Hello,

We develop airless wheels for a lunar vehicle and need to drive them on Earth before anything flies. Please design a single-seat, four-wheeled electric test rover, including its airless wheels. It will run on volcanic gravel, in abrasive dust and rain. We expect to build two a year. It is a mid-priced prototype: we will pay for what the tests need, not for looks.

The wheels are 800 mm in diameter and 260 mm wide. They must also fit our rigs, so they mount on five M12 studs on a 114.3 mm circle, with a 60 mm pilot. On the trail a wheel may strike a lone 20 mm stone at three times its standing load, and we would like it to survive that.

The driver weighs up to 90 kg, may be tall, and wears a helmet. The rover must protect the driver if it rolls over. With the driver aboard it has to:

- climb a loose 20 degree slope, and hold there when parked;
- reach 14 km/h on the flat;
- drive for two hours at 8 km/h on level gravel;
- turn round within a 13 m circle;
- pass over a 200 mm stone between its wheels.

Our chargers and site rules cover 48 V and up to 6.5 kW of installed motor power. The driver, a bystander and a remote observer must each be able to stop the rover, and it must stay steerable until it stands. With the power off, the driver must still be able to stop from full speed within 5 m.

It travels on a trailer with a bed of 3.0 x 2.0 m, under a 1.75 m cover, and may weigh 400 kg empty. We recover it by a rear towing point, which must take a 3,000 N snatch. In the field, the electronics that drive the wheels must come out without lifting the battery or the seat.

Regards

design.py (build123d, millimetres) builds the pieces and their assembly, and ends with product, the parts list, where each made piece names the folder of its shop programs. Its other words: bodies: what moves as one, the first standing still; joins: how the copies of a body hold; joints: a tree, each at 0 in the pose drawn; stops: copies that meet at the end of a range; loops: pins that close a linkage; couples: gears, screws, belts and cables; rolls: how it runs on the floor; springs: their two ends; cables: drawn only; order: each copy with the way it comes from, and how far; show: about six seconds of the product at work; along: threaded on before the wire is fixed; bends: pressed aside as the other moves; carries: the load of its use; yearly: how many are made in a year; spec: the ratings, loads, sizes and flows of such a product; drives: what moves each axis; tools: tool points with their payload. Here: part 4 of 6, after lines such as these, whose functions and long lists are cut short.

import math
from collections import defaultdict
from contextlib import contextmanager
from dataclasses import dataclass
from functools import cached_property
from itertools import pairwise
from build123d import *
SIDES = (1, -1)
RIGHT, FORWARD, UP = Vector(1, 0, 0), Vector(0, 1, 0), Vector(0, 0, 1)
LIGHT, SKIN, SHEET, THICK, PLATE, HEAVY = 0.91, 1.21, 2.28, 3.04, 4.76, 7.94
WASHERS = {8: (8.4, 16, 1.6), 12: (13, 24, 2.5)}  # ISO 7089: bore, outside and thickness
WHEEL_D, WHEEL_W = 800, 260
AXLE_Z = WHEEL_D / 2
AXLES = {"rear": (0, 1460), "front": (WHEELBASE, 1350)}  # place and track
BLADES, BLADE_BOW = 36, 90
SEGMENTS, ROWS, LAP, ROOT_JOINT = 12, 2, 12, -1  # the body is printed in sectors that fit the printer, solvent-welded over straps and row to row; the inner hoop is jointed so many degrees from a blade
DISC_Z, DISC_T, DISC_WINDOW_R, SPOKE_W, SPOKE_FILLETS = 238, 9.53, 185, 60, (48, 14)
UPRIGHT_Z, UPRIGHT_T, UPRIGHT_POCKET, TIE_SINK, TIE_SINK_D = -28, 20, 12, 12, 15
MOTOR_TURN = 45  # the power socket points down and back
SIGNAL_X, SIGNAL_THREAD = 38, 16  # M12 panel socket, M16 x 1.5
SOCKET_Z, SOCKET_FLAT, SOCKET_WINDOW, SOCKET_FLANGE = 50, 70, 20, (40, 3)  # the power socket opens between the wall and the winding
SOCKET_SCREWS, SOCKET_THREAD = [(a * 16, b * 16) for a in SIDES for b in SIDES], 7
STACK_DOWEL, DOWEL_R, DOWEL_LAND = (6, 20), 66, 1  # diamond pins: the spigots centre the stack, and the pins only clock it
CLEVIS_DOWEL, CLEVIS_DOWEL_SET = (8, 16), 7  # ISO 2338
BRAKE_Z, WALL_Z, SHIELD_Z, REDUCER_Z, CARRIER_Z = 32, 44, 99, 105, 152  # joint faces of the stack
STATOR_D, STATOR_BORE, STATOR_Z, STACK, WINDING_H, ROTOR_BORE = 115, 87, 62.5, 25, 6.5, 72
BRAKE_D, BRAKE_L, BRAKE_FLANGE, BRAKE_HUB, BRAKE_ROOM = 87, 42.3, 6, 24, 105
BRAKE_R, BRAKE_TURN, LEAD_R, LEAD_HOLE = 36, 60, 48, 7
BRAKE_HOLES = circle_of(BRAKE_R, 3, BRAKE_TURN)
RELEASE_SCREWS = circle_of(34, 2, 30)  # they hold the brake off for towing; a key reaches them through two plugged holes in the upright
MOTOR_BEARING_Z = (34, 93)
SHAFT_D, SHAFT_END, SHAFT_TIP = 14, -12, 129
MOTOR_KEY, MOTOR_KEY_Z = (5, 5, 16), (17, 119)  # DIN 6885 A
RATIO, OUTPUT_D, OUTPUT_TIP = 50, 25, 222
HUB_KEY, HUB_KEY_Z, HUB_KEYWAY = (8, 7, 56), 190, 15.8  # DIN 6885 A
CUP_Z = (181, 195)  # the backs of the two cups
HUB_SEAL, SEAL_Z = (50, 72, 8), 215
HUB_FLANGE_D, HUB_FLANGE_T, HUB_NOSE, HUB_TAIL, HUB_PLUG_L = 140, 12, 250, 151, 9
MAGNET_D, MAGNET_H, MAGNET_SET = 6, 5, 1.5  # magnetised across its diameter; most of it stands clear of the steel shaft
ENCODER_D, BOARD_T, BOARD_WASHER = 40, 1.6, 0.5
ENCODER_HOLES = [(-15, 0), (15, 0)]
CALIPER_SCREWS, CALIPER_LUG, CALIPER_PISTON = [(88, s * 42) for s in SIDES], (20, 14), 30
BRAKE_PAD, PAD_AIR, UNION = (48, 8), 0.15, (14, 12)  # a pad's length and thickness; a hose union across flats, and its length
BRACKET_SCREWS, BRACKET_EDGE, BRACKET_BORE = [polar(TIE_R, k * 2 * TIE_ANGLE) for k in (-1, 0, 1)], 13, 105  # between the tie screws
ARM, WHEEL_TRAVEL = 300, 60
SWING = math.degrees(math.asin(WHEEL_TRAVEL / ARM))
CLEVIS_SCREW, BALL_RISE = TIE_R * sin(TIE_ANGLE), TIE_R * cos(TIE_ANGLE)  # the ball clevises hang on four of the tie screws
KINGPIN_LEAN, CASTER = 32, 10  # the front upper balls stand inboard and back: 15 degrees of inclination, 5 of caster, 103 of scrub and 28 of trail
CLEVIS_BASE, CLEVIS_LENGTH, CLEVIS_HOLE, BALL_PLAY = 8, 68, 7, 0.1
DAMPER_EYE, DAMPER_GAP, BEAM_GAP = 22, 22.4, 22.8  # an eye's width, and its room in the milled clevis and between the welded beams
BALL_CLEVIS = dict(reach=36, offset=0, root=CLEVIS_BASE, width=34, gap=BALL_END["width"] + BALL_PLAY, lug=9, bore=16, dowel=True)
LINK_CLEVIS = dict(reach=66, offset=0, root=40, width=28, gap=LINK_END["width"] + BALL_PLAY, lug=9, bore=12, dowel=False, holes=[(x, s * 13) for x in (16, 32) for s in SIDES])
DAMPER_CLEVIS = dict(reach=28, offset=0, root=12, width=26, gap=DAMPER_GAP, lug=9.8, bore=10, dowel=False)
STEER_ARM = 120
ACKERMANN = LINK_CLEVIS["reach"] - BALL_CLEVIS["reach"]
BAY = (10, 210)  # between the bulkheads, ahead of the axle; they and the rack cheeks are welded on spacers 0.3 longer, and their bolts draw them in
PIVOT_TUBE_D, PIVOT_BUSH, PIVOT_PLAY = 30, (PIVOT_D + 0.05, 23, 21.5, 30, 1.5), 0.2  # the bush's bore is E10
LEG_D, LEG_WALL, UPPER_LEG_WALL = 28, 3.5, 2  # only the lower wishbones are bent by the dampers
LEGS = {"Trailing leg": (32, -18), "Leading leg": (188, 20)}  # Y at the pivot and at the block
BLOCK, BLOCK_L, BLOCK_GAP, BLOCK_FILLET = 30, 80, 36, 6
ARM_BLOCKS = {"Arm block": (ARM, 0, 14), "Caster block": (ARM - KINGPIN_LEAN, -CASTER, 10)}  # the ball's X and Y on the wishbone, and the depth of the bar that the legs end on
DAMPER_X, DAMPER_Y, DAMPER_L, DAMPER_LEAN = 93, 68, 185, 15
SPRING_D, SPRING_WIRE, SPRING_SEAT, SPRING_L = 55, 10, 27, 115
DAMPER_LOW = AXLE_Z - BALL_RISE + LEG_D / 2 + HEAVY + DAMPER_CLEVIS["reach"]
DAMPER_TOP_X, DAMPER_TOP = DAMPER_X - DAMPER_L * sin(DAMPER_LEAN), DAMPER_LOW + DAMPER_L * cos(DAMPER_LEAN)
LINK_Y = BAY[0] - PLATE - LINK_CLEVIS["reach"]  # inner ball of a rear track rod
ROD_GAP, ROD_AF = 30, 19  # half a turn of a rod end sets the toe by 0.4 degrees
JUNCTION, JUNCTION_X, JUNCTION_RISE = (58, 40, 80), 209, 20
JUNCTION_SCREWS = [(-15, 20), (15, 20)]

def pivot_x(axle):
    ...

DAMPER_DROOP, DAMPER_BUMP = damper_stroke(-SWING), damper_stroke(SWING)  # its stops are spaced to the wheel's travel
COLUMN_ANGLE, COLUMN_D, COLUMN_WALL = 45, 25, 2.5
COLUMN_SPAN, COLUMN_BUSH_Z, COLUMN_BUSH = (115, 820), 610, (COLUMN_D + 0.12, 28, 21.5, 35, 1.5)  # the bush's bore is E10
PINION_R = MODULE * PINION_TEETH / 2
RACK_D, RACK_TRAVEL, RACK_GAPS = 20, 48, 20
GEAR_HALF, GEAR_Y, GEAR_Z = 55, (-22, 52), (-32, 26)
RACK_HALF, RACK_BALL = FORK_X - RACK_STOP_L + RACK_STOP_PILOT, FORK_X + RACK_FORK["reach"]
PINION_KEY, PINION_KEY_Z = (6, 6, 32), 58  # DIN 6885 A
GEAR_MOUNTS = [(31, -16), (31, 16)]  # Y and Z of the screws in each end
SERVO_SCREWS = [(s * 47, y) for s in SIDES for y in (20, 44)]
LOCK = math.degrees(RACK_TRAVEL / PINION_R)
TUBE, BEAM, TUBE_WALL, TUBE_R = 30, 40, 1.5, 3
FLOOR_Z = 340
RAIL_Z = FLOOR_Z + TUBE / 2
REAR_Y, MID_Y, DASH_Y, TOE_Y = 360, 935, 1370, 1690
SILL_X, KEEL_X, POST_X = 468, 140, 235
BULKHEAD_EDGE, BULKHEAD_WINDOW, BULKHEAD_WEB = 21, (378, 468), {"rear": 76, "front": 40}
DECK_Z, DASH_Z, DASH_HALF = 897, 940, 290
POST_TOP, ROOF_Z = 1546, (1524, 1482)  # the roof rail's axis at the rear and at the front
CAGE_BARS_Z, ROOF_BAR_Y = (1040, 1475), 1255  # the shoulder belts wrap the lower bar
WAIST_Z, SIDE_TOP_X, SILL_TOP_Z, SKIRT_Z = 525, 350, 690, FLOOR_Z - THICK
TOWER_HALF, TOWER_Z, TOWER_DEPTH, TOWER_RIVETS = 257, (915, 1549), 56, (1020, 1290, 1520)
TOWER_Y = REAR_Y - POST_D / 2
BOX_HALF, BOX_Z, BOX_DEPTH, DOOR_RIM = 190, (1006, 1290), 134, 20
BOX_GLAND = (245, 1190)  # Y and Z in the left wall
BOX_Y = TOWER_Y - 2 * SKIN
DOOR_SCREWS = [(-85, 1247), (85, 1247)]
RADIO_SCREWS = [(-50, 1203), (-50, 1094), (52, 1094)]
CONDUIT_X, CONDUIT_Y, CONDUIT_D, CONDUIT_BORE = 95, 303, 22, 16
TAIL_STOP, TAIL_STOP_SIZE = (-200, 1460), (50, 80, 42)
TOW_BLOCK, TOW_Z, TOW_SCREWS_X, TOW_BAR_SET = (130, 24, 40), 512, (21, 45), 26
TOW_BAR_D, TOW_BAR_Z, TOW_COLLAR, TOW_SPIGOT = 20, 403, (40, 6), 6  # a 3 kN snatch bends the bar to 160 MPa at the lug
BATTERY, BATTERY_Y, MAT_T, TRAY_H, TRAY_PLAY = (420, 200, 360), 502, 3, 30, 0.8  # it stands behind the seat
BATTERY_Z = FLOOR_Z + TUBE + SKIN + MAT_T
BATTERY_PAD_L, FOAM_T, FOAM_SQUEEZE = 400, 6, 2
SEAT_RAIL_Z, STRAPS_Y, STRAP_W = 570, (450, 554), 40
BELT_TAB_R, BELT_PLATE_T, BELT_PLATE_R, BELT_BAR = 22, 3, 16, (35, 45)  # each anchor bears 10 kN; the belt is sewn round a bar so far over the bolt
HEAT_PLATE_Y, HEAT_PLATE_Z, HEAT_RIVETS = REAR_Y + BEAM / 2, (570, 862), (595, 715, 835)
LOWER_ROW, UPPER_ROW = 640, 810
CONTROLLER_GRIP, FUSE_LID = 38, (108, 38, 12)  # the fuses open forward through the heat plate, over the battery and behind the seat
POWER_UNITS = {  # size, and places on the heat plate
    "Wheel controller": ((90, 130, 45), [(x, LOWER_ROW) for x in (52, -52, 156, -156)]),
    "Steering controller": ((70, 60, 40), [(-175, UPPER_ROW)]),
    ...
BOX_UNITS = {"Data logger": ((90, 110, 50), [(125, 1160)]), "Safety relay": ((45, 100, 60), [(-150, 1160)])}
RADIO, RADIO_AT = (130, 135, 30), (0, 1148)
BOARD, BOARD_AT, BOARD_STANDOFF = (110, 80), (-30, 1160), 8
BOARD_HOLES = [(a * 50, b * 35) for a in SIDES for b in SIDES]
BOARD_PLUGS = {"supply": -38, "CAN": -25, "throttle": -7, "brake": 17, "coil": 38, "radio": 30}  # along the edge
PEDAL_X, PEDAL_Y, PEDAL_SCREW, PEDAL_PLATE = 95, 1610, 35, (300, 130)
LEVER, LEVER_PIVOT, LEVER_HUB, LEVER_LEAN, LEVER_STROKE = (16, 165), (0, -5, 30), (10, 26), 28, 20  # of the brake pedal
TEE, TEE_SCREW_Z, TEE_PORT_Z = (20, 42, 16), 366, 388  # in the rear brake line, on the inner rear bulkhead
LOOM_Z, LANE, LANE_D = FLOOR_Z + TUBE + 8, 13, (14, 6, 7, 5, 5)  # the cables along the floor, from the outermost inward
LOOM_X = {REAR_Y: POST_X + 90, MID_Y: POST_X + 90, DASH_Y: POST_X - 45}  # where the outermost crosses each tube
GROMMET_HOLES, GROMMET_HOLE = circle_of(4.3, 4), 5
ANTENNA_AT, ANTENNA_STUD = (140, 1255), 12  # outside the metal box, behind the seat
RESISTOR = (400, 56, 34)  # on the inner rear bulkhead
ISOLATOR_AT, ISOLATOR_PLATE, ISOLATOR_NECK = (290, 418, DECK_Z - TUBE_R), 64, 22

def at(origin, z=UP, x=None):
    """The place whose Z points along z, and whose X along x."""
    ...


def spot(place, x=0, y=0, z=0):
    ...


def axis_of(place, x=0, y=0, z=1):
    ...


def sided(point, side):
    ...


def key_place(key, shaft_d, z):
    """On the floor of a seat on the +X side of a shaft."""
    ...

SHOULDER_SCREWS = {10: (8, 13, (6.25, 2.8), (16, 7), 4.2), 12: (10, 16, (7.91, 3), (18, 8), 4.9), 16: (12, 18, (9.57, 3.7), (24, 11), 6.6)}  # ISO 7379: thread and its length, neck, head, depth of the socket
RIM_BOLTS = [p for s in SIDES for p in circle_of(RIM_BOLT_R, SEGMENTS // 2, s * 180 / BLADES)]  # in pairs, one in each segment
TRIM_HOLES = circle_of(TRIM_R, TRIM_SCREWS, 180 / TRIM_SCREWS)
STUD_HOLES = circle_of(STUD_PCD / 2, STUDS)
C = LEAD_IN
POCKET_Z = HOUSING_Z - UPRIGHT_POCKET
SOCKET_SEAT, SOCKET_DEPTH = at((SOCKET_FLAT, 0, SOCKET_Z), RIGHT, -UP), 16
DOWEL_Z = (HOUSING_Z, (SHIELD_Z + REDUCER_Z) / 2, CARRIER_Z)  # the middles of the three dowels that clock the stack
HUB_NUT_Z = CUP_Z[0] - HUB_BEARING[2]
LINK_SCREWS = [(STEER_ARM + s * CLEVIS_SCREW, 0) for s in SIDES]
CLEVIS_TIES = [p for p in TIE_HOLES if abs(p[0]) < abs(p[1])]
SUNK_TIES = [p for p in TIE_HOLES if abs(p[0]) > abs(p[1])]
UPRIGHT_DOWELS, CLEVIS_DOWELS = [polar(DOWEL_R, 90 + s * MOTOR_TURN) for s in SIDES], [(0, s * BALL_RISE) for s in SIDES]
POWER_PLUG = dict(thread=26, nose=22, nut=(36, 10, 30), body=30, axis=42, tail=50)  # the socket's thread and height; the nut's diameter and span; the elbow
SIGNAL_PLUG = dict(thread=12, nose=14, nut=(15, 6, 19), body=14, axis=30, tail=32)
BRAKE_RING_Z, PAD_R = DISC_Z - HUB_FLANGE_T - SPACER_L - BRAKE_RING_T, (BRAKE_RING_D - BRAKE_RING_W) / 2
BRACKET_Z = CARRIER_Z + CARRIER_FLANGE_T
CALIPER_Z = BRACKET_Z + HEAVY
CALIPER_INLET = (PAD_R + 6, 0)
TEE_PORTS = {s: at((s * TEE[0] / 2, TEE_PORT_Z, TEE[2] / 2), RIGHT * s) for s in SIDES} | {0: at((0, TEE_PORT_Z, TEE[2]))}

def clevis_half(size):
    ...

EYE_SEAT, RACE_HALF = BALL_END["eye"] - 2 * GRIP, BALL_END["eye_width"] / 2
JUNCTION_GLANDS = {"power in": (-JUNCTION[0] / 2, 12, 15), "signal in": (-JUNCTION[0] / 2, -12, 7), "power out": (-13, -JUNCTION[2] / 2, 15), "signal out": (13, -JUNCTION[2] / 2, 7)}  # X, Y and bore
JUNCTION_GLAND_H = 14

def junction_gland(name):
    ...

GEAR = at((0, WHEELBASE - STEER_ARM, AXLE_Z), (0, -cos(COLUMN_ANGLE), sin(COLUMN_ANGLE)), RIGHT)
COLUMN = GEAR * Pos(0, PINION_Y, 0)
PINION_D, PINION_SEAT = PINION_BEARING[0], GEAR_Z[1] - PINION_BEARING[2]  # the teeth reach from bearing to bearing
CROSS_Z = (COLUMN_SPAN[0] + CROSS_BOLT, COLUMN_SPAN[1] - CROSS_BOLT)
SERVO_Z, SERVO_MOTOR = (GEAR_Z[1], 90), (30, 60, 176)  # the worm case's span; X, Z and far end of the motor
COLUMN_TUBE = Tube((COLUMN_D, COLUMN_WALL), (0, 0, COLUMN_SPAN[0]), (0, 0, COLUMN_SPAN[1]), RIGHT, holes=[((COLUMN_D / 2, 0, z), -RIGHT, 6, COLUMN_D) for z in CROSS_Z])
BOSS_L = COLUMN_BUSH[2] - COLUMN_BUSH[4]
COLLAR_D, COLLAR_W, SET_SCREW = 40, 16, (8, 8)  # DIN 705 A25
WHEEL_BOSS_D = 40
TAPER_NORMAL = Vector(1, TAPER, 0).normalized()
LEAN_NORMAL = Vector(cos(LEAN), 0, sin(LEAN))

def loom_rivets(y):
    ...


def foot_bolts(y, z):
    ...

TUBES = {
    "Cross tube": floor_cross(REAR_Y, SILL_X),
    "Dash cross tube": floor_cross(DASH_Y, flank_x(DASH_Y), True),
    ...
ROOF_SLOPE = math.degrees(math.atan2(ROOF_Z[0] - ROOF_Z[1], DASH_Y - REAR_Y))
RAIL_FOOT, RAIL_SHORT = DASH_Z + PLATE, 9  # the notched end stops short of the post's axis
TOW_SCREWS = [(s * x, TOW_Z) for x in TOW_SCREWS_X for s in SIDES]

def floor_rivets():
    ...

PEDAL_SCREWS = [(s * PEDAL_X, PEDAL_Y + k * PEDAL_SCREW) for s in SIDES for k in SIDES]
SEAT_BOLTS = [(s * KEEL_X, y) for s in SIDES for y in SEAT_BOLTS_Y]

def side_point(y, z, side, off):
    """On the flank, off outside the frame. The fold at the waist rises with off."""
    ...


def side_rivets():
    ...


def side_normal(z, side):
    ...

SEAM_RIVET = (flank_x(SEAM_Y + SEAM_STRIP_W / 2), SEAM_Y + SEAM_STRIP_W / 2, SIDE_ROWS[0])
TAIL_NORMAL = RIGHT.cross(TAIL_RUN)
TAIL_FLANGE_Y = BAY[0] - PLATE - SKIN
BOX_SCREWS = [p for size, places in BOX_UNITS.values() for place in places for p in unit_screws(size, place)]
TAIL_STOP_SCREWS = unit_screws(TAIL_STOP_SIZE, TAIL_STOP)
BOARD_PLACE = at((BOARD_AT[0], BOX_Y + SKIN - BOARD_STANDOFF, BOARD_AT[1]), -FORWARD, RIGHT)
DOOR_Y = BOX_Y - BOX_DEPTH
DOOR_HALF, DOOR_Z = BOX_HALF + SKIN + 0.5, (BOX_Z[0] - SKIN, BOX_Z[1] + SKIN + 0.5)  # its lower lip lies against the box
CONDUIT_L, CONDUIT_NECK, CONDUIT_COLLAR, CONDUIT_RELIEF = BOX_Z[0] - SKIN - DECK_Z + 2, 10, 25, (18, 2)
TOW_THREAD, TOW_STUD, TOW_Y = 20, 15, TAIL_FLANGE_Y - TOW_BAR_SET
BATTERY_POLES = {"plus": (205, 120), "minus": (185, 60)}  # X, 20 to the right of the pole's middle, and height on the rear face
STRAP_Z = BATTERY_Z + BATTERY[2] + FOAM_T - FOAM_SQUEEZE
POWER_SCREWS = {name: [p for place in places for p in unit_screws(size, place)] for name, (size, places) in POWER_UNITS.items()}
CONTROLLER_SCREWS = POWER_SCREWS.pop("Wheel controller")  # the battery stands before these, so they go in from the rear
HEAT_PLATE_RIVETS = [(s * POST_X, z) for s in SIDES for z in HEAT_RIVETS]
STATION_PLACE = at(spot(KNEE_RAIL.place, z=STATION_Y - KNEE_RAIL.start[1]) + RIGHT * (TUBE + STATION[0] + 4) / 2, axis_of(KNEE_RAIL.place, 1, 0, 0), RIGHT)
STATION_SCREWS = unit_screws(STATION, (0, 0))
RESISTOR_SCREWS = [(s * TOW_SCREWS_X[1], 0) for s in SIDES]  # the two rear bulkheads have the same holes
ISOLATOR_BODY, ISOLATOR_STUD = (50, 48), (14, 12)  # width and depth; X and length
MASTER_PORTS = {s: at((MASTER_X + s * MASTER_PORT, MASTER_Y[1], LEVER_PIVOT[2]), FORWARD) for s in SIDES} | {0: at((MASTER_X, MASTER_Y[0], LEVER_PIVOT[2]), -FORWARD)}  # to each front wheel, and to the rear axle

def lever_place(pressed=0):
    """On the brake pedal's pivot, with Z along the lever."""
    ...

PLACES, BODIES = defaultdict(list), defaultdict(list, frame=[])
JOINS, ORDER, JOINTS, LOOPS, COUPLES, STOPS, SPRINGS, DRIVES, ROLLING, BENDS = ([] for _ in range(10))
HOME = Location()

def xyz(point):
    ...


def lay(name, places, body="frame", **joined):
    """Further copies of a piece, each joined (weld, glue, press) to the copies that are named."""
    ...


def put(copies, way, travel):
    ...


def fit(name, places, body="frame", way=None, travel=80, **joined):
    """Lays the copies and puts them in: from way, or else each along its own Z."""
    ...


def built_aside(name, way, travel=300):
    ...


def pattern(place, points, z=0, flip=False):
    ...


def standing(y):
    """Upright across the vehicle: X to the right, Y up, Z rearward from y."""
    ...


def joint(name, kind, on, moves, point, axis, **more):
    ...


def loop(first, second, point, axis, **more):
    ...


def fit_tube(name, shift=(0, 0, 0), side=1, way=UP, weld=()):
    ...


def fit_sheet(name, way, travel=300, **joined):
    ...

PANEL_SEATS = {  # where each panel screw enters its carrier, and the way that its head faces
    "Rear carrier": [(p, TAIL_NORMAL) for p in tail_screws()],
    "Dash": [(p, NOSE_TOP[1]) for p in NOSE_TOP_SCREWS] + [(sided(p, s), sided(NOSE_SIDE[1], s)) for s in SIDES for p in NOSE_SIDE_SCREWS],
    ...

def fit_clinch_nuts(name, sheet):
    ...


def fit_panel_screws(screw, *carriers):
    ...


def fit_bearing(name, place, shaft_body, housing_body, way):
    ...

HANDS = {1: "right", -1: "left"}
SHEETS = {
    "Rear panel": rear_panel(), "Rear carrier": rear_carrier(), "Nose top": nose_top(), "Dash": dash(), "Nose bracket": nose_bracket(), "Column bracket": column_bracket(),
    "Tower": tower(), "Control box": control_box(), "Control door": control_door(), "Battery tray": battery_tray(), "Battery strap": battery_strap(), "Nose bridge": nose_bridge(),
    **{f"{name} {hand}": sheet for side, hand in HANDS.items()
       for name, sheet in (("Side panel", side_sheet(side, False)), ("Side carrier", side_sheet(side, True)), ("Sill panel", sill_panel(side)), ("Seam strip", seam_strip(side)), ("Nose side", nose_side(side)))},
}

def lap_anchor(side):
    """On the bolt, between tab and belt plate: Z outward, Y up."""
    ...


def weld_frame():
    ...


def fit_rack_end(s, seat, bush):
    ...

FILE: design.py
def fit_steering(boss):
    up = axis_of(COLUMN)
    with built_aside("steering gear", up):
        housing = fit("Rack housing", GEAR)
        ends = [GEAR * at((s * GEAR_HALF, 0, 0), RIGHT * s, FORWARD) for s in SIDES]
        bushes = fit("Rack bush", ends, press=housing)
        fit_bearing("Pinion bearing", COLUMN * Pos(0, 0, -GEAR_Z[1]), "pinion", "frame", up)
        rack = fit("Rack", GEAR, "rack", RIGHT, 300)
        with built_aside("pinion", up, 200):  # a sleeve presses on both rings of the upper bearing, and the anvil backs the lower one
            pinion = fit("Pinion", COLUMN, "pinion")
            fit_bearing("Pinion bearing", COLUMN * Pos(0, 0, PINION_SEAT), "pinion", "frame", up)
        fit("Gear plug", COLUMN * at((0, 0, GEAR_Z[0]), -UP), travel=30, press=housing)
    fit("Cap screw M8x20", [GEAR * at((s * (GEAR_HALF + HEAVY), y, z), RIGHT * s) for s in SIDES for y, z in GEAR_MOUNTS], travel=40)
    JOINS.extend([f"Pinion bearing {part} ring-{k}", *seat, "press"] for part, seat in (("inner", pinion), ("outer", housing)) for k in (1, 2))
    fit("Pinion key", COLUMN * key_place(PINION_KEY, PINION_D, PINION_KEY_Z), "pinion", travel=30)
    motor = put(lay("Steering motor", GEAR) + lay("Steering worm wheel", COLUMN, "pinion"), up, 150)
    fit("Cap screw M6x18", pattern(GEAR, SERVO_SCREWS, SERVO_Z[0] + 8))
    fit("Column bush", COLUMN * Pos(0, 0, COLUMN_BUSH_Z + THICK + BOSS_L) * Rot(180, 0, 0), way=up, press=boss)
    fit("Steering column", COLUMN * COLUMN_TUBE.place, "pinion", up, 650)
    collar = COLUMN * Pos(0, 0, COLUMN_BUSH_Z + THICK + COLUMN_BUSH[2] + 1 + COLLAR_W / 2)  # keeps the bush in its boss
    fit("Column collar", collar, "pinion", travel=300)
    fit("Set screw M8x8", collar * at((COLUMN_D / 2 + SET_SCREW[1], 0, 0), RIGHT), "pinion", travel=30)
    fit("Steering wheel", COLUMN * Pos(0, 0, COLUMN_SPAN[1]), "pinion")
    for z, d, screw in zip(CROSS_Z, (COLUMN_D, WHEEL_BOSS_D), ("Cap screw M6x35", "Cap screw M6x50")):
        fit(screw, COLUMN * at((d / 2, 0, z), RIGHT), "pinion", travel=60)
        fit("Lock nut M6", COLUMN * at((-d / 2, 0, z), -RIGHT), "pinion", travel=30)
    for end in zip(SIDES, ends, bushes):
        fit_rack_end(*end)
    joint("steering", "hinge", "frame", "pinion", COLUMN.position, up, range=[-LOCK, LOCK])
    joint("rack", "slide", "frame", "rack", GEAR.position, RIGHT, range=[-RACK_TRAVEL, RACK_TRAVEL])
    COUPLES.append({"follows": "rack", "drive": "steering", "ratio": math.radians(PINION_R), "between": rack + pinion})
    DRIVES.append({"joint": "steering", "by": motor, "rated": 20, "peak": 45, "speed": 360})


@dataclass
class Corner:
    axle: str
    side: int

    def __call__(self, part):
        return f"{self.axle} {HANDS[self.side]} {part}"

    @property
    def y(self):
        return AXLES[self.axle][0]

    @property
    def out(self):
        return RIGHT * self.side

    @property
    def drive(self):
        """On the axle at the tyre's inner face: Z outward, X rearward."""
        return at((self.side * (AXLES[self.axle][1] - WHEEL_W) / 2, self.y, AXLE_Z), self.out, -FORWARD)

    @property
    def motor(self):
        return self.drive * Rot(0, 0, MOTOR_TURN * self.side)

    @property
    def caliper(self):
        return self.motor * Rot(0, 0, 180)

    @property
    def signal_seat(self):
        return at(spot(self.drive, SIGNAL_X, 0, UPRIGHT_Z), -self.out, axis_of(self.motor, 1, 0, 0))

    def arm(self, level):
        """On the pivot of the upper (1) or lower (-1) wishbone. The left ones are the right ones turned over."""
        return at((self.side * pivot_x(self.axle), self.y, AXLE_Z + level * BALL_RISE), UP * self.side, self.out)

    def knuckle(self, level):
        """The block and the clevis that meet at that wishbone's ball."""
        return ("Caster block", "Caster clevis") if (self.axle, level) == ("front", 1) else ("Arm block", "Ball clevis")

    def ball(self, level):
        return self.arm(level) * Pos(*ARM_BLOCKS[self.knuckle(level)[0]][:2])

    def junction(self, gap, depth):
        """Something of that depth, a gap behind the upper wishbone's block."""
        y = self.y - BLOCK_L / 2 - gap - depth * (self.side < 0)
        return at((self.side * (pivot_x(self.axle) + JUNCTION_X), y, AXLE_Z + BALL_RISE + JUNCTION_RISE), -FORWARD * self.side, self.out)

    @property
    def link(self):
        """The inner and the outer ball of the track rod."""
        x = pivot_x(self.axle) - ACKERMANN
        inner = (x, self.y + LINK_Y, AXLE_Z) if self.axle == "rear" else (RACK_BALL, self.y - STEER_ARM, AXLE_Z)
        return sided(inner, self.side), sided((x + ARM, self.y - STEER_ARM, AXLE_Z), self.side)


CORNERS = [Corner(axle, side) for axle in AXLES for side in SIDES]


def fit_rod_end(place, body, ball_body):
    """A rod end with its jam nut, screwed into what stands on the bench."""
    stud = axis_of(place, 1, 0, 0)
    with built_aside(f"link joint {len(PLACES['Link joint']) + 1}", -stud, 80):
        rod_end, _ = put(lay("Link joint", place, body) + lay("Link joint ball", place, ball_body), UP, 50)
        fit("Jam nut M12", place * at((ROD_GAP, 0, 0), -RIGHT), body, stud)
    return rod_end


def bolt_eye(size, centre, half, body, head, screw_way=None, nut_way=None):
    """A shoulder screw through an eye and its two lugs, so that no thread lies in shear."""
    fit(f"Shoulder screw {size[0]}x{size[1]}", at(centre + head * (half - size[1]), head), body, screw_way)
    fit(f"Flange lock nut M{SHOULDER_SCREWS[size[0]][0]}", at(centre - head * half, -head), body, nut_way, 30)


def fit_wishbone(c, level):
    arm, body = c.arm(level), c("upper arm" if level > 0 else "lower arm")
    ends = BAY[0] + PIVOT_BUSH[4] + PIVOT_PLAY, BAY[1] - PIVOT_BUSH[4] - PIVOT_PLAY
    with built_aside(body, [c.out * 22, UP * -400] if level > 0 else c.out, 400):
        tube = fit("Pivot tube", arm * at((0, ends[0], 0), FORWARD), body)
        names = [f"Upper {name.lower()}" if level > 0 else name for name in LEGS]
        legs = [copy for name in names for copy in fit(name, arm * TUBES[name].place, body, c.out, weld=tube)]
        eye = c.ball(level) if level > 0 else at(c.ball(level).position, UP, c.out)
        head = fit(c.knuckle(level)[0], eye, body, c.out, weld=legs)
        if level < 0:
            fit("Damper pad", arm * Pos(0, 0, LEG_D / 2 if c.side > 0 else -LEG_D / 2 - HEAVY), body, UP, weld=legs)
            base = at(spot(arm, DAMPER_X, DAMPER_Y) + UP * (LEG_D / 2 + HEAVY), FORWARD, UP)
            fit("Damper clevis", base, body, UP)
            fit("Cap screw M8x16", [base * at((CLEVIS_BASE, s * CLEVIS_SCREW, 0), RIGHT) for s in SIDES], body)
        else:
            fit("Junction bracket", c.junction(0, THICK), body, -FORWARD, weld=head)
            fit("Junction box", c.junction(THICK, JUNCTION[1]), body, -FORWARD)
            fit("Cap screw M5x12", [at(spot(c.junction(0, 0), x, y), FORWARD) for x, y in JUNCTION_SCREWS], body)
        for y, inward in zip(ends, (FORWARD, -FORWARD)):
            fit("Pivot bush", arm * at((0, y, 0), inward), body, -inward, press=tube)
        fit("Pivot sleeve", arm * at((0, BAY[0], 0), FORWARD), travel=220)
        put(lay("Ball joint", eye, body, press=head) + lay("Ball joint ball", eye, c("upright")), -axis_of(eye), 50)
        fit("Snap ring", eye * at((0, 0, -RACE_HALF), -UP, RIGHT), body, travel=30)
    bolt, nut = (arm * at((0, y, 0), way) for y, way in ((BAY[0] - PLATE, -FORWARD), (BAY[1] + PLATE, FORWARD))[::1 if c.axle == "rear" else -1])
    fit("Bolt M12x240", bolt, travel=250)
    fit("Lock nut M12", nut, travel=35)
    if level < 0:  # the damper's stroke ends the swing of both wishbones
        joint(c("suspension"), "hinge", "frame", body, arm.position, -FORWARD * c.side, range=[-SWING, SWING], holds_by=[f"Damper {part}-{CORNERS.index(c) + 1}" for part in ("spring", "rod")])
    else:
        joint(c("upper pivot"), "hinge", "frame", body, arm.position, -FORWARD * c.side)


def fit_suspension(c):
    eye, top = (Vector(c.side * (pivot_x(c.axle) + x), c.y + DAMPER_Y, z) for x, z in ((DAMPER_X, DAMPER_LOW), (DAMPER_TOP_X, DAMPER_TOP)))
    along, body, plunger = (top - eye).normalized(), c("damper"), c("damper rod")
    place = at(eye, along, FORWARD.cross(along))
    damper = put(lay("Damper body", place, body) + lay("Damper rod", place, plunger) + lay("Damper spring", place * Pos(0, 0, SPRING_SEAT), body), -along, 260)
    bolt_eye((10, 30), top, BEAM_GAP / 2 + PLATE, "frame", FORWARD, [FORWARD * 65, UP * -300], [FORWARD * -12, UP * -300])
    for level in SIDES:
        fit_wishbone(c, level)
    bolt_eye((10, 40), eye, clevis_half(DAMPER_CLEVIS), c("lower arm"), FORWARD)
    joint(c("damper eye"), "hinge", "frame", body, top, FORWARD)
    joint(c("damper stroke"), "slide", body, plunger, eye, along, range=[DAMPER_DROOP, DAMPER_BUMP])
    loop(plunger, c("lower arm"), eye, FORWARD)
    STOPS.extend({"joint": c("damper stroke"), "at": end, "between": damper[:2]} for end in (DAMPER_DROOP, DAMPER_BUMP))
    SPRINGS.append({"copy": damper[2], "from": [plunger, xyz(spot(place, z=SPRING_SEAT))], "to": [body, xyz(spot(place, z=SPRING_SEAT + SPRING_L))]})


def fit_stack_dowel(c, z, way, housing):
    fit("Dowel 6x20", at(spot(c.motor, 0, DOWEL_R, z), way, axis_of(c.motor, 1, 0, 0)), c("upright"), way, 30, press=housing)  # its lands stand across the radius


def fit_hub_unit(c):
    d, fixed, turning = c.drive, c("upright"), c("wheel")
    with built_aside(c("hub unit"), c.out, 150):
        housing = fit("Bearing housing", c.motor, fixed)
        fit_stack_dowel(c, DOWEL_Z[2], -c.out, housing)
        outer, inner = d * Pos(0, 0, CUP_Z[1]), d * Pos(0, 0, CUP_Z[0]) * Rot(180, 0, 0)
        _, outer_cone = put(lay("Hub bearing cup", outer, fixed, press=housing) + lay("Hub bearing cone", outer, turning), c.out, 80)
        fit("Hub seal", d * Pos(0, 0, SEAL_Z), fixed, press=housing)
        fit("Caliper bracket", c.caliper * Pos(0, 0, BRACKET_Z), fixed)
        fit("Cap screw M8x20", pattern(c.caliper, BRACKET_SCREWS, CALIPER_Z), fixed)
        with built_aside(c("hub"), c.out, 120):  # a sleeve through the housing backs the outer cone while the hub is pressed in
            hub = fit("Hub", d, turning, press=[outer_cone])
            fit("Disc spacer", pattern(d, STUD_HOLES, DISC_Z - HUB_FLANGE_T, True), turning)
            fit("Wheel brake disc", d * Pos(0, 0, BRAKE_RING_Z), turning, -c.out)
            fit("Cap screw M12x50", pattern(d, STUD_HOLES, BRAKE_RING_Z, True), turning, travel=120)
            fit("Dust plug", d * Pos(0, 0, HUB_NOSE), turning, press=hub)
        put(lay("Hub bearing cup", inner, fixed, press=housing) + lay("Hub bearing cone", inner, turning, press=hub), -c.out, 80)
        fit("Hub nut", d * Pos(0, 0, HUB_NUT_Z - 9), turning, -c.out)
        fit("Brake caliper", c.caliper, fixed, axis_of(c.caliper, 1, 0, 0))
        fit("Cap screw M8x20", pattern(c.caliper, CALIPER_SCREWS, BRACKET_Z, True), fixed)


def fit_upright(c):
    d, body, floor = c.drive, c("upright"), c.drive * Pos(0, 0, POCKET_Z)
    with built_aside(body, -c.out, 80):
        upright = fit("Upright", d, body)
        fit("Dowel 8x16", pattern(d, CLEVIS_DOWELS, UPRIGHT_Z + CLEVIS_DOWEL_SET, True), body, press=upright)
        fit("Board washer", pattern(floor, ENCODER_HOLES), body)
        fit("Encoder board", floor * Pos(0, 0, BOARD_WASHER), body)
        fit("Cap screw M3x8", pattern(floor, ENCODER_HOLES, BOARD_WASHER + BOARD_T), body)
        fit("Signal socket", c.signal_seat, body)
        fit("Set screw M8x8", pattern(d, RELEASE_SCREWS, UPRIGHT_Z, True), body)
        fit("Link clevis", at(spot(d, STEER_ARM, 0, UPRIGHT_Z), UP, -c.out), body, -c.out)
        fit("Cap screw M8x25", pattern(d, LINK_SCREWS, UPRIGHT_Z - CLEVIS_BASE, True), body)


def fit_drive(c):
    d, m, fixed, rotor = c.drive, c.motor, c("upright"), c("rotor")
    with built_aside(c("drive"), c.out, 300):
        housing = fit("Motor housing", m, fixed)
        stator = fit("Motor stator", m, fixed, glue=housing)
        fit("Power socket", m * SOCKET_SEAT, fixed)
        fit("Button screw M4x8", pattern(m * SOCKET_SEAT, SOCKET_SCREWS, SOCKET_FLANGE[1]), fixed)
        for z, way in zip(DOWEL_Z, (-c.out, c.out)):
            fit_stack_dowel(c, z, way, housing)
        with built_aside(c("rotor"), c.out, 150):
            shaft = fit("Rotor shaft", d, rotor)
            magnets = fit("Motor rotor", d, rotor, glue=shaft)
            fit("Encoder magnet", d * Pos(0, 0, SHAFT_END + MAGNET_SET - MAGNET_H), rotor, -c.out, glue=shaft)
            for z, way in zip(MOTOR_BEARING_Z, (-c.out, c.out)):
                JOINS.append([fit_bearing("Motor bearing", d * Pos(0, 0, z), rotor, fixed, way)[0], *shaft, "press"])
            fit("Motor key", [d * key_place(MOTOR_KEY, SHAFT_D, z) for z in MOTOR_KEY_Z], rotor)
        fit("End shield", m, fixed)
        put(lay(f"{c.axle.capitalize()} holding brake", d, fixed) + lay(f"{c.axle.capitalize()} holding disc", d, rotor), -c.out, 100)
        fit("Cap screw M4x50", pattern(d, BRAKE_HOLES, BRAKE_Z - BRAKE_L, True), fixed)
        gears = put(lay("Reducer sun", d, rotor) + lay("Reducer carrier", d, c("wheel")) + lay("Reducer case", m, fixed), c.out, 80)
        fit("Hub key", d * key_place(HUB_KEY, OUTPUT_D, HUB_KEY_Z), c("wheel"))
        fit_hub_unit(c)
        fit_upright(c)
        fit("Cap screw M8x180", pattern(d, SUNK_TIES, UPRIGHT_Z + TIE_SINK, True), fixed, travel=220)
        for level in SIDES:
            fit(c.knuckle(level)[1], at(spot(d, z=UPRIGHT_Z) + UP * level * BALL_RISE, UP * c.side, -c.out), fixed, -c.out)
        fit("Cap screw M8x200", pattern(d, CLEVIS_TIES, UPRIGHT_Z - CLEVIS_BASE, True), fixed, travel=250)
    for level in SIDES:
        bolt_eye((16, 50), c.ball(level).position, clevis_half(BALL_CLEVIS), fixed, UP * level, nut_way=[UP * -20 * level, FORWARD * 250])
    bolt_eye((12, 40), c.link[1], clevis_half(LINK_CLEVIS), fixed, UP)
    fit("Power plug", m * SOCKET_SEAT, fixed, travel=30)
    fit("Signal plug", c.signal_seat, fixed, [c.out * -12, axis_of(m, 1, 0, 0) * 250])
    joint(c("ball joint"), "ball", c("lower arm"), fixed, c.ball(-1).position, UP)
    joint(c("link joint"), "ball", fixed, c("track rod"), c.link[1], (c.link[1] - c.link[0]).normalized())
    loop(fixed, c("upper arm"), c.ball(1).position, UP, type="ball")
    joint(c("wheel"), "hinge", fixed, c("wheel"), d.position, -RIGHT)
    joint(rotor, "hinge", fixed, rotor, d.position, -RIGHT)
    COUPLES.append({"follows": rotor, "drive": c("wheel"), "ratio": RATIO, "between": gears[:2], "unit": True})
    # 4.5 N m x 50 x 0.94 is what a loose slope of 20 degrees takes, laden; the gearbox sets the peak. The brakes hold 225 N m at each front wheel and 125 at each rear one; with more, the wheels would slide and not steer.
    DRIVES.append({"joint": c("wheel"), "by": stator + magnets, "rated": 210, "peak": 390, "speed": 636, "brake": True})


def fit_toe_clevis(c):
    base = at((c.link[0].X, BAY[0] - PLATE, AXLE_Z), UP, -FORWARD)
    fit("Link clevis", base, way=-FORWARD)
    fit("Cap screw M8x25", [base * at((CLEVIS_BASE, s * CLEVIS_SCREW, 0), RIGHT) for s in SIDES])
    fit("Lock nut M8", [base * at((-PLATE, s * CLEVIS_SCREW, 0), -RIGHT) for s in SIDES], way=[FORWARD * 25, c.out * 400])


def fit_track_rod(c):
    inner, outer = c.link
    along, body = (outer - inner).normalized(), c("track rod")
    name, anchor, head, way = ("Track rod", "frame", UP, [FORWARD * -8, c.out * 500]) if c.axle == "rear" else ("Tie rod", "rack", -FORWARD, c.out)
    with built_aside(body, way):
        fit(name, at(inner + along * ROD_GAP, along, UP.cross(along)), body)
        rod_end = fit_rod_end(at(inner, head, along), body, anchor)
        fit_rod_end(at(outer, UP, -along), body, c("upright"))
    bolt_eye((12, 40), inner, clevis_half(LINK_CLEVIS), anchor, head, None if c.axle == "rear" else [head * 120, UP * -300])
    loop(body, anchor, inner, UP, type="ball")
    if c.axle == "front":  # the rack's end, with all that it carries, folds the boot ahead of it
        end, last = SIDES.index(c.side) + 1, lambda name: f"{name}-{len(PLACES[name])}"
        BENDS.extend([f"Rack boot-{end}", copy] for copy in (f"Rack stop-{end}", f"Rack fork-{end}", rod_end, last("Shoulder screw 12x40"), last("Flange lock nut M10")))


def fit_wheel(c):
    d, body = c.drive, c("wheel")
    with built_aside(body, c.out, 300):
        drum = fit("Rim drum", d, body)
        fit("Rim flange", d * Pos(0, 0, -THICK), body, -c.out, weld=drum)
        fit("Wheel disc", d * Pos(0, 0, DISC_Z), body, weld=drum)
        face = d if c.side > 0 else d * Pos(0, 0, WHEEL_W) * Rot(180, 0, 0)  # all blades bow the same way
        sectors = []
        for level in range(ROWS)[::c.side]:
            row = lay("Tyre segment", [face * Pos(0, 0, level * WHEEL_W / ROWS) * Rot(0, 0, 360 * (k + 0.5) / SEGMENTS) for k in range(SEGMENTS)], body)
            JOINS.extend([*pair, "glue"] for pair in (*pairwise(row + row[:1]), *zip(row, sectors[-SEGMENTS:])))
            for first in (0, 1):
                put(row[first::2], c.out, 280)
            sectors += row
        band = fit("Tyre band", d * Rot(0, 0, 360 / BLADES), body, travel=280, glue=sectors)  # its seam lies on a whole crest
        ROLLING.append([body, *fit("Tread", d, body, travel=280, glue=band)])
        fit("Rim tie", pattern(d, RIM_BOLTS), body, travel=280)
        fit("Button screw M6x16", pattern(d, RIM_BOLTS, -THICK, True), body)
        fit("Clamp ring", d * Pos(0, 0, WHEEL_W), body)
        fit("Button screw M6x16", pattern(d, RIM_BOLTS, WHEEL_W + PLATE), body)
    fit("Wheel nut", pattern(d, STUD_HOLES, DISC_Z + DISC_T), body)
    fit("Hub cover", d * Pos(0, 0, WHEEL_W + PLATE), body)
    fit("Trim ring", d * Pos(0, 0, WHEEL_W + PLATE + SKIN), body)
    fit("Button screw M4x8", pattern(d, TRIM_HOLES, WHEEL_W + PLATE + 2 * SKIN), body)


HEAT_FACE, TEE_FACE = standing(HEAT_PLATE_Y), at((0, BAY[1] + PLATE, 0), FORWARD, -RIGHT)
THROTTLE, BRAKE_PEDAL = (Pos(s * PEDAL_X, PEDAL_Y, FLOOR_Z) for s in SIDES)


def fit_power():
    for y, x in LOOM_X.items():
        fit("Loom clamp", [at((s * x, y, FLOOR_Z + TUBE), UP, RIGHT * s) for s in SIDES], way=[UP * 40, FORWARD * -60, UP * 60])
        fit("Long rivet", pattern(HOME, loom_rivets(y), FLOOR_Z + TUBE + THICK), travel=40)
    bulkhead = standing(BAY[1]) * Pos(0, TOW_Z)
    fit("Brake resistor", bulkhead * Pos(0, 0, -PLATE) * Rot(180, 0, 0), way=[FORWARD * 60, UP * 150, FORWARD * 300, UP * 400])
    fit("Cap screw M8x16", pattern(bulkhead, RESISTOR_SCREWS), way=[FORWARD * -30, UP * -300])
    fit("Brake tee", TEE_FACE, way=[FORWARD * 20, UP * -200])
    fit("Cap screw M5x12", standing(BAY[1]) * Pos(0, TEE_SCREW_Z), way=[FORWARD * -30, UP * -200])
    with built_aside("heat plate", [FORWARD * 80, UP * 400]):
        heat_plate = fit("Heat plate", standing(HEAT_PLATE_Y + THICK))
        fit("Clinch nut", pattern(HEAT_FACE, CONTROLLER_SCREWS, -THICK, True), travel=20, press=heat_plate)
        for name, screws in POWER_SCREWS.items():
            fit(name, pattern(HEAT_FACE, POWER_UNITS[name][1]))
            fit("Cap screw M5x12", pattern(HEAT_FACE, screws, -THICK, True))
    fit("Long rivet", pattern(HEAT_FACE, HEAT_PLATE_RIVETS, -THICK, True))
    fit("Battery mat", Pos(0, BATTERY_Y, BATTERY_Z - MAT_T), travel=600, glue=["Battery tray-1"])
    fit("Battery", Pos(0, BATTERY_Y, BATTERY_Z), travel=600)
    for y in STRAPS_Y:
        with built_aside(f"battery strap {y}", UP, 400):
            strap = fit("Battery strap", Pos(0, y) * SHEETS["Battery strap"].place, way=UP)
            fit("Battery pad", Pos(0, y, STRAP_Z - FOAM_T), way=-UP, travel=200, glue=strap)
    feet = [(s * POST_X, y) for s in SIDES for y in STRAPS_Y]
    fit("Washer M8", pattern(HOME, feet, SEAT_RAIL_Z + SHEET), travel=400)
    fit("Cap screw M8x45", pattern(HOME, feet, SEAT_RAIL_Z + SHEET + WASHERS[8][2]), travel=400)
    fit("Lock nut M8", pattern(HOME, feet, SEAT_RAIL_Z - TUBE, True), travel=260)
    fit("Isolator", Pos(ISOLATOR_AT), way=-UP, travel=600)
    fit("Isolator knob", Pos(ISOLATOR_AT))
    fit("Drive station", STATION_PLACE * Pos(0, 0, SHEET))
    fit("Cap screw M5x10", pattern(STATION_PLACE, STATION_SCREWS, flip=True), travel=260)
    fit("Seat", HOME, way=[UP * 20, Vector(0, 150, 600)])
    fit("Cap screw M8x50", pattern(HOME, SEAT_BOLTS, FLOOR_Z, True))
    fit("Floor", Pos(0, 0, SKIRT_Z), way=-UP)
    fit("Long rivet", pattern(HOME, floor_rivets(), SKIRT_Z, True))
    put(lay("Pedal base", THROTTLE) + lay("Pedal treadle", THROTTLE), UP, 700)
    pedal = put(lay("Brake pedal base", BRAKE_PEDAL) + lay("Brake pedal lever", BRAKE_PEDAL * lever_place(), "brake pedal"), [UP * 40, Vector(0, -500, 60), UP * 900], 0)
    joint("brake pedal", "hinge", "frame", "brake pedal", spot(BRAKE_PEDAL, *LEVER_PIVOT), -RIGHT, range=[0, LEVER_STROKE], holds_by="hand")
    STOPS.extend({"joint": "brake pedal", "at": end, "between": pedal} for end in (0, LEVER_STROKE))
    fit("Pedal plate", Pos(0, 0, SKIRT_Z - PLATE), way=-UP)
    fit("Cap screw M5x16", pattern(HOME, PEDAL_SCREWS, SKIRT_Z - PLATE, True))
    for x, z in POWER_UNITS["Wheel controller"][1]:  # through the rear carrier's window, with battery and seat in place
        fit("Wheel controller", HEAT_FACE * Pos(x, z), way=[FORWARD * -55, Vector(-x, 0, 75), FORWARD * -400])
    fit("Cap screw M5x45", pattern(HEAT_FACE, CONTROLLER_SCREWS, CONTROLLER_GRIP), travel=60)


def fit_cage():
    roof_bar = Pos(0, ROOF_BAR_Y, ROOF_Z[1] + (DASH_Y - ROOF_BAR_Y) * math.tan(math.radians(ROOF_SLOPE))) * Rot(-ROOF_SLOPE, 0, 0)
    onward = axis_of(roof_bar, 0, 1, 0)
    with built_aside("cage", UP, 700):
        posts = {1: fit_tube("Cage post")}
        bars = [copy for z in CAGE_BARS_Z for copy in fit_tube("Cage rear bar", (0, REAR_Y, z), way=-RIGHT, weld=posts[1])]
        posts[-1] = fit_tube("Cage post", side=-1, way=-RIGHT, weld=bars)
        rails = {1: fit("Cage rail", Pos(POST_X, DASH_Y, RAIL_FOOT), way=onward, weld=posts[1])}
        bar = fit("Cage roof bar", roof_bar * TUBES["Cage roof bar"].place, way=-RIGHT, weld=rails[1])
        rails[-1] = fit("Cage rail", Pos(-POST_X, DASH_Y, RAIL_FOOT), way=onward, travel=1000, weld=posts[-1] + bar)
        for s in SIDES:
            fit("Cage foot", Pos(s * POST_X, REAR_Y, DECK_Z), way=-UP, weld=posts[s])
            fit("Cage foot", Pos(s * POST_X, DASH_Y, DASH_Z), way=-UP, weld=rails[s])
    for y, z in ((REAR_Y, DECK_Z), (DASH_Y, DASH_Z)):
        fit("Cap screw M8x45", [Pos(p) for p in foot_bolts(y, z + PLATE)])
        for s in SIDES:
            away = [RIGHT * -110 * s, UP * -700] if y == REAR_Y else [UP * 700]
            fit("Lock nut M8", [at(p, -UP) for p in foot_bolts(y, z - TUBE) if p.X * s > 0], way=[UP * -12, FORWARD * -62, *away])


def fit_harness():
    for s in SIDES:
        anchor, beside = lap_anchor(s), [RIGHT * s * 90, UP * 600]
        fit("Belt plate", anchor, way=beside)
        fit("Washer M12", anchor * Pos(0, 0, BELT_PLATE_T), way=beside)
        fit("Cap screw M12x30", anchor * Pos(0, 0, BELT_PLATE_T + WASHERS[12][2]), way=beside)
        fit("Flange lock nut M12", anchor * at((0, 0, -PLATE), -UP), way=[RIGHT * s * -21, FORWARD * 60, *beside])
    ORDER.append({"put": lay("Harness", HOME), "in_place": "threaded"})


TOWER_FACE, BOX_FACE, DOOR_FACE = standing(TOWER_Y), standing(BOX_Y), standing(DOOR_Y)


def fit_tower():
    with built_aside("tower", [UP * 10, FORWARD * -400]):
        fit_sheet("Tower", -FORWARD)
        with built_aside("control box", -FORWARD):
            box = fit_sheet("Control box", -FORWARD)
            fit("Standoff", pattern(BOARD_PLACE, BOARD_HOLES, -BOARD_STANDOFF), way=FORWARD, press=box)
            fit_clinch_nuts("Control box", box)
            for s, hand in HANDS.items():
                fit(f"Box wall {hand}", at((s * (BOX_HALF + SKIN / 2) - SKIN / 2, 0, 0), RIGHT, FORWARD), way=RIGHT * s, weld=box)
            fit("Signal gland", at((-BOX_HALF - SKIN, *BOX_GLAND), -RIGHT))
            fit("Gland nut", at((-BOX_HALF, *BOX_GLAND), RIGHT), way=[RIGHT * 20, FORWARD * -150])
            fit("Vehicle board", BOARD_PLACE, travel=150)
            fit("Cap screw M3x8", pattern(BOARD_PLACE, BOARD_HOLES, BOARD_T), travel=150)
            mouths = [(s * CONDUIT_X, CONDUIT_Y) for s in SIDES]
            conduits = fit("Conduit", pattern(HOME, mouths, BOX_Z[0] - SKIN), way=-UP)
            fit("Conduit nut", pattern(HOME, mouths, BOX_Z[0]), way=[UP * 20, FORWARD * -150])
            for mouth, conduit in zip(mouths, conduits):
                fit("Conduit grommet", Pos(*mouth, BOX_Z[0] - SKIN + CONDUIT_NECK), way=[UP * 20, FORWARD * -150], press=[conduit])
        for name, (size, places) in BOX_UNITS.items():
            fit(name, pattern(BOX_FACE, places), travel=150)
        fit("Door pillar", pattern(BOX_FACE, DOOR_SCREWS), travel=150)
        fit("Antenna", pattern(TOWER_FACE, [ANTENNA_AT], flip=True))
        fit("Jam nut M12", pattern(BOX_FACE, [ANTENNA_AT]), travel=150)
        fit("Stop station", pattern(TOWER_FACE, [TAIL_STOP], SKIN))
        fit("Cap screw M5x12", pattern(TOWER_FACE, BOX_SCREWS, flip=True))
        fit("Cap screw M5x10", pattern(TOWER_FACE, TAIL_STOP_SCREWS, flip=True))
        fit("Cap screw M6x12", pattern(TOWER_FACE, DOOR_SCREWS, flip=True))
    fit("Tower rivet", pattern(TOWER_FACE, [(s * POST_X, z) for s in SIDES for z in TOWER_RIVETS], SKIN))
    with built_aside("control door", -FORWARD):
        door = fit_sheet("Control door", -FORWARD)
        fit("Door gasket", at((0, DOOR_Y, sum(DOOR_Z) / 2), FORWARD, RIGHT), glue=door)
        fit("Radio", at((RADIO_AT[0], DOOR_Y, RADIO_AT[1]), FORWARD, -RIGHT))
        fit("Button screw M4x8", pattern(DOOR_FACE, RADIO_SCREWS, SKIN))
    fit("Thumb screw", pattern(DOOR_FACE, DOOR_SCREWS, SKIN))
    fit_panel_screws("Button screw M5x6", "Control box")

def fit_tow_eye():
    face, end = standing(TAIL_FLANGE_Y), at((0, TOW_Y, TOW_BAR_Z), -UP, RIGHT)
    fit("Tow block", face * Pos(0, TOW_Z))
    fit("Cap screw M8x60", pattern(face, TOW_SCREWS, TOW_BLOCK[2]))
    fit("Lock nut M8", pattern(face, TOW_SCREWS, -SKIN - PLATE, True), travel=25)
    fit("Tow bar", Pos(end.position), way=-UP, travel=200)
    fit("Cap screw M10x35", Pos(0, TOW_Y, TOW_Z + TOW_BLOCK[1] / 2))
    put(lay("Tow swivel", end) + lay("Tow eye", end), -UP, 100)


def fit_panels():
    fit_sheet("Rear panel", TAIL_NORMAL)
    fit_panel_screws("Button screw M5x6", "Rear carrier")
    for s, hand in HANDS.items():
        fit_sheet(f"Side panel {hand}", sided(LEAN_NORMAL, s))
        seats = [(side_point(y, z, s, 0), side_normal(z, s)) for y, z in side_rivets()] + [(sided(SEAM_RIVET, s), sided(TAPER_NORMAL, s))]
        fit("Side rivet", [at(p + normal * (LIGHT + SKIN), normal) for p, normal in seats], travel=40)
    with built_aside("nose", FORWARD, 900):
        top = fit_sheet("Nose top", UP)
        for s, hand in HANDS.items():
            fit_sheet(f"Nose side {hand}", RIGHT * s, weld=top)
    fit_panel_screws("Flanged screw M5x8", "Dash", "Nose bracket", "Nose bridge")
    fit("Button screw M5x6", [at(*seat) for seat in PANEL_SEATS["Dash face"]])


fit_steering(weld_frame())
fit_tow_eye()
for corner in CORNERS:
    if corner.axle == "rear":
        fit_toe_clevis(corner)
    fit_suspension(corner)
    fit_track_rod(corner)
    fit_drive(corner)
fit_power()
fit_cage()
fit_harness()
fit_panels()
fit_tower()
for corner in CORNERS:
    fit_wheel(corner)


# ---------------------------------------------------------------- Wiring

CABLES = []
CABLE_BEND = 3.4  # radius in diameters
BATTERY_CABLE, MOTOR_CABLE, BUS_CABLE, FEED_CABLE, SIGNAL_CABLE, THIN_CABLE, PHASE_LEAD, LEAD = 11, 14, 10, 7, 6, 5, 4.5, 2.4  # a battery cable has one core of 35 mm2, a motor cable 3 x 10 mm2
BRAKE_HOSE = 6  # braided PTFE, dash 3
COIL_AT, COIL_R, COIL_Z, COIL_TURNS = (-243, 308), 24, (1330, 940), 18
LANE_Y, BATTERY_RUN_Y, OVER_RACK_Z = (276, 297, 310, 323, 336), 280, 459
INSIDE_BRACE, HOSE_X, HOSE_Z = 26, 82, 436  # how far the steering cables step inboard; where the brake hoses cross the axle bays


def bends(d, corners):
    """The stations of straight runs with a bend at each corner. A corner is a point on the frame, or a body and a point."""
    bodies, points = zip(*[(corner[0], Vector(corner[1])) if isinstance(tuple(corner)[0], str) else ("frame", Vector(corner)) for corner in corners])
    ways = [(b - a).normalized() for a, b in zip(points, points[1:])]
    stations = [(bodies[0], points[0], ways[0])]
    for body, point, before, after in zip(bodies[1:], points[1:], ways, ways[1:]):
        reach = CABLE_BEND * d * math.tan(math.radians(before.get_angle(after) / 2))
        stations += [(body, point - before * reach, before), (body, point + after * reach, after)]
    return [*stations, (bodies[-1], points[-1], ways[-1])]


def add_cable(d, stations, finish="black rubber"):
    CABLES.append({"d": d, "finish": finish, "through": [[body, xyz(point), xyz(way.normalized())] for body, point, way in stations]})


def cable(d, *corners, finish="black rubber"):
    add_cable(d, bends(d, corners), finish)


def port(name, way, x=0, z=0, copy=0):
    """A terminal on that face of a unit on the heat plate."""
    (width, height, depth), places = POWER_UNITS[name]
    return Vector(places[copy][0] + x + way.X * width / 2, HEAT_PLATE_Y + (way.Y - 1) * depth / 2, places[copy][1] + z + way.Z * height / 2)


def loom(side, lane, x, end):
    """Down at x, round the rear post, and forward along the floor as far as end."""
    wide, narrow = side * (LOOM_X[MID_Y] - lane * LANE), side * (LOOM_X[DASH_Y] - lane * LANE)
    return [(x, LANE_Y[lane], LOOM_Z), (wide, LANE_Y[lane], LOOM_Z), (wide, MID_Y + 80, LOOM_Z), (narrow, DASH_Y - 90, LOOM_Z), (narrow, end, LOOM_Z)]


def board_plug(name):
    return spot(BOARD_PLACE, BOARD_PLUGS[name], -BOARD[1] / 2 + 2, BOARD_T + 3.5)


def down_conduit(end, side, hole):
    """From a terminal in the control box; the last corner lies in line with that hole of the conduit's grommet."""
    x, y = GROMMET_HOLES[hole]
    x, y = side * CONDUIT_X + x, CONDUIT_Y + y
    return [end, end - UP * 22, (x, y, BOX_Z[0] + 28)], x, y


def wire_supply():
    rear, y, z = -FORWARD, BATTERY_RUN_Y, UPPER_ROW
    plus, minus = (Vector(x - 20, BATTERY_Y - BATTERY[1] / 2 - 10, BATTERY_Z + height) for x, height in BATTERY_POLES.values())
    stud, bar = port("Contactor", rear, 15), port("Fuse block", rear, 35)
    inlet, outlet = (Vector(ISOLATOR_AT) - Vector(s * ISOLATOR_STUD[0], 0, ISOLATOR_BODY[1] + ISOLATOR_STUD[1]) for s in SIDES)
    for end, pole, low in ((plus, inlet, 690), (stud, outlet, 750)):
        cable(BATTERY_CABLE, end, (end.X, y, end.Z), (pole.X, y, low), (pole.X, pole.Y, low), pole, finish="red rubber")
    cable(BATTERY_CABLE, minus, (minus.X, y, minus.Z), (bar.X, y, 560), (bar.X, y, z), bar)
    for x, finish in ((-15, "red rubber"), (10, "black rubber")):
        start = port("Fuse block", rear, x)
        end = Vector(start.X, BAY[1] + PLATE + RESISTOR[2] / 2, TOW_Z + RESISTOR[1] / 2)
        cable(BATTERY_CABLE, start, (end.X, end.Y, z), end, finish=finish)
    for d, rise in ((BATTERY_CABLE, 0), (FEED_CABLE, 18)):
        cable(d, port("Contactor", -RIGHT, z=rise) + FORWARD * 5, port("Fuse block", RIGHT, z=rise), finish="red rubber")
    for copy, (fuse_x, inlet_x) in enumerate(((17, 0), (-52, 35), (65, 18), (-70, 35))):
        start, end = port("Fuse block", -UP, fuse_x), port("Wheel controller", UP, inlet_x, copy=copy)
        level = UP * (end.Z - start.Z) / 2
        cable(BUS_CABLE, start, *([start + level, end - level] if abs(start.X - end.X) > 1 else []), end)
    cable(FEED_CABLE, port("Fuse block", -RIGHT) + FORWARD * 2.5, port("Converter", RIGHT))
    start, end = port("Fuse block", rear, -65, -18), port("Steering controller", rear, 6, -18)
    cable(FEED_CABLE, start, (start.X, 275, start.Z), (end.X, 275, end.Z), end)
    for left, right in ((3, 1), (1, 0), (0, 2)):  # CAN, and the release line, from controller to controller
        for rise in (45, 25):
            cable(THIN_CABLE, port("Wheel controller", RIGHT, z=rise, copy=left), port("Wheel controller", -RIGHT, z=rise, copy=right))
    for x in (0, 12):  # CAN, and the delayed release line
        cable(THIN_CABLE, port("Wheel controller", UP, x - 19, copy=3) + FORWARD * 2.5, port("Steering controller", -UP, x))


def wire_corner(c, controller):
    box, arm, upright, s = c.junction(THICK, JUNCTION[1]), c("upper arm"), c("upright"), c.side
    gland = {name: spot(box, *point + way * JUNCTION_GLAND_H) for name in JUNCTION_GLANDS for point, way, _ in [junction_gland(name)]}
    for lane, (d, kind) in enumerate(((MOTOR_CABLE, "power"), (SIGNAL_CABLE, "signal"))):
        start, inlet = port("Wheel controller", -UP, s * (18 * lane - 32), copy=controller), gland[f"{kind} in"]
        if c.axle == "rear":  # through the windows of both bulkheads
            z = BULKHEAD_WINDOW[1] - 20 - 22 * lane
            run = [(start.X, start.Y, z), (start.X, inlet.Y, z), (s * (pivot_x("rear") + 30), inlet.Y, inlet.Z)]
        else:
            x = s * (LOOM_X[DASH_Y] - lane * LANE)
            over_brace = [(x, PEDAL_Y - 40, inlet.Z), (x, TOE_Y + 10, inlet.Z), (x + s * 70, inlet.Y, inlet.Z)]
            run = [start - UP * 40, (start.X, LANE_Y[lane], 450), *loom(s, lane, start.X, DASH_Y + 60), *over_brace]
        add_cable(d, [*bends(d, [start, *run, inlet])[:-1], (arm, inlet, c.out), (arm, inlet + c.out * JUNCTION_GLAND_H, c.out)])
    radial = axis_of(c.motor, 1, 0, 0)
    leaving = lambda name: [(arm, gland[name] + UP * JUNCTION_GLAND_H, -UP), (arm, gland[name], -UP)]
    tail = lambda seat, plug: spot(seat, plug["tail"], 0, plug["axis"])
    # Both hang in a slack loop under the track rod, for steering and bump.
    add_cable(MOTOR_CABLE, [*leaving("power out"), (arm, gland["power out"] - UP * 80, -UP), (upright, spot(c.drive, 85, s * 118, -100), c.out), (upright, tail(c.motor * SOCKET_SEAT, POWER_PLUG), c.out)])
    add_cable(SIGNAL_CABLE, [*leaving("signal out"), (upright, spot(c.drive, 76, s * 62, -98), c.out), (upright, tail(c.signal_seat, SIGNAL_PLUG), -radial)])


def wire_drive(c):
    """Inside the drive: the phases to the power socket; Hall sensors and thermistor, brake and encoder to the signal socket."""
    lead = lambda d, place, *corners: cable(d, *[(c("upright"), spot(place, *corner)) for corner in corners])
    winding, board = STATOR_Z - WINDING_H, POCKET_Z + BOARD_WASHER + BOARD_T + LEAD / 2
    for y in (-5, 0, 5):
        lead(PHASE_LEAD, c.motor, (SOCKET_FLAT, y, SOCKET_Z), (LEAD_R + 3, y, winding - PHASE_LEAD / 2))
    lead(LEAD, c.drive, (LEAD_R, 0, winding), (LEAD_R, 0, POCKET_Z + 8), (SIGNAL_X + 4, 0, POCKET_Z))
    lead(LEAD, c.drive, (SIGNAL_X, 4, BRAKE_Z - BRAKE_L), (SIGNAL_X, 4, POCKET_Z))
    lead(LEAD, c.drive, (4, -15, board), (26, -15, board), (SIGNAL_X - 4, -4, POCKET_Z + LEAD / 2))


def wire_steering():
    can = [spot(GEAR, x, SERVO_MOTOR[2] - 26, SERVO_MOTOR[1]) for x in (-70, SERVO_MOTOR[0] - 32)]
    sensor = [spot(COLUMN, -20, y, 50) for y in (80, 40)]
    for d, lane, terminal, end in ((FEED_CABLE, 2, (-18, -18), can), (THIN_CABLE, 3, (-30, 15), sensor)):
        start = port("Steering controller", -FORWARD, *terminal)
        run = loom(-1, lane, start.X, PEDAL_Y)
        cable(d, start, (start.X, LANE_Y[lane], start.Z), *run, *[(run[-1][0] + INSIDE_BRACE, y, OVER_RACK_Z) for y in (TOE_Y, end[0].Y - 25)], *end)


def pipe_brakes():
    """One circuit for each axle. A hose is tied along the upper wishbone's leading leg, and loops over the ball joint."""
    master = {k: spot(BRAKE_PEDAL * port, z=UNION[1]) for k, port in MASTER_PORTS.items()}
    tee = {-k: spot(TEE_FACE * port, z=UNION[1]) for k, port in TEE_PORTS.items()}
    run, y = loom(1, 2, 0, DASH_Y + 45), DASH_Y + 50
    cable(BRAKE_HOSE, tee[0], *run, (PEDAL_X, y, FLOOR_Z + BRAKE_HOSE), (master[0].X, y, RAIL_Z), master[0])
    for c in CORNERS:
        s, pivot, arm, upright = c.side, pivot_x(c.axle), c("upper arm"), c("upright")
        x, y = s * HOSE_X, c.y + BAY[1] - 15
        if c.axle == "rear":
            run = [tee[s], (x, tee[s].Y, TEE_PORT_Z), (x, y - 50, TEE_PORT_Z + 20), (s * (pivot - 90), y, TEE_PORT_Z + 20), (s * (pivot - 45), y, HOSE_Z)]
        else:
            run = [master[s], master[s] + FORWARD * 22, (x, master[s].Y + 22, LOOM_Z + 12), (x, TOE_Y + 15, HOSE_Z), (x, y, HOSE_Z)]
        leg_place = c.arm(1) * TUBES["Upper leading leg"].place
        on_leg = [(arm, spot(leg_place, (LEG_D + BRAKE_HOSE) / 2 + C, 0, z), axis_of(leg_place)) for z in (115, 170)]
        inlet = [(upright, spot(c.caliper, *CALIPER_INLET, z), c.out) for z in (0, CALIPER_Z - UNION[1])]
        add_cable(BRAKE_HOSE, [*bends(BRAKE_HOSE, [*run, (s * (pivot - 10), y, HOSE_Z)]), *on_leg, (upright, spot(c.arm(1), ARM - KINGPIN_LEAN, 40, s * 65), c.out), *inlet])
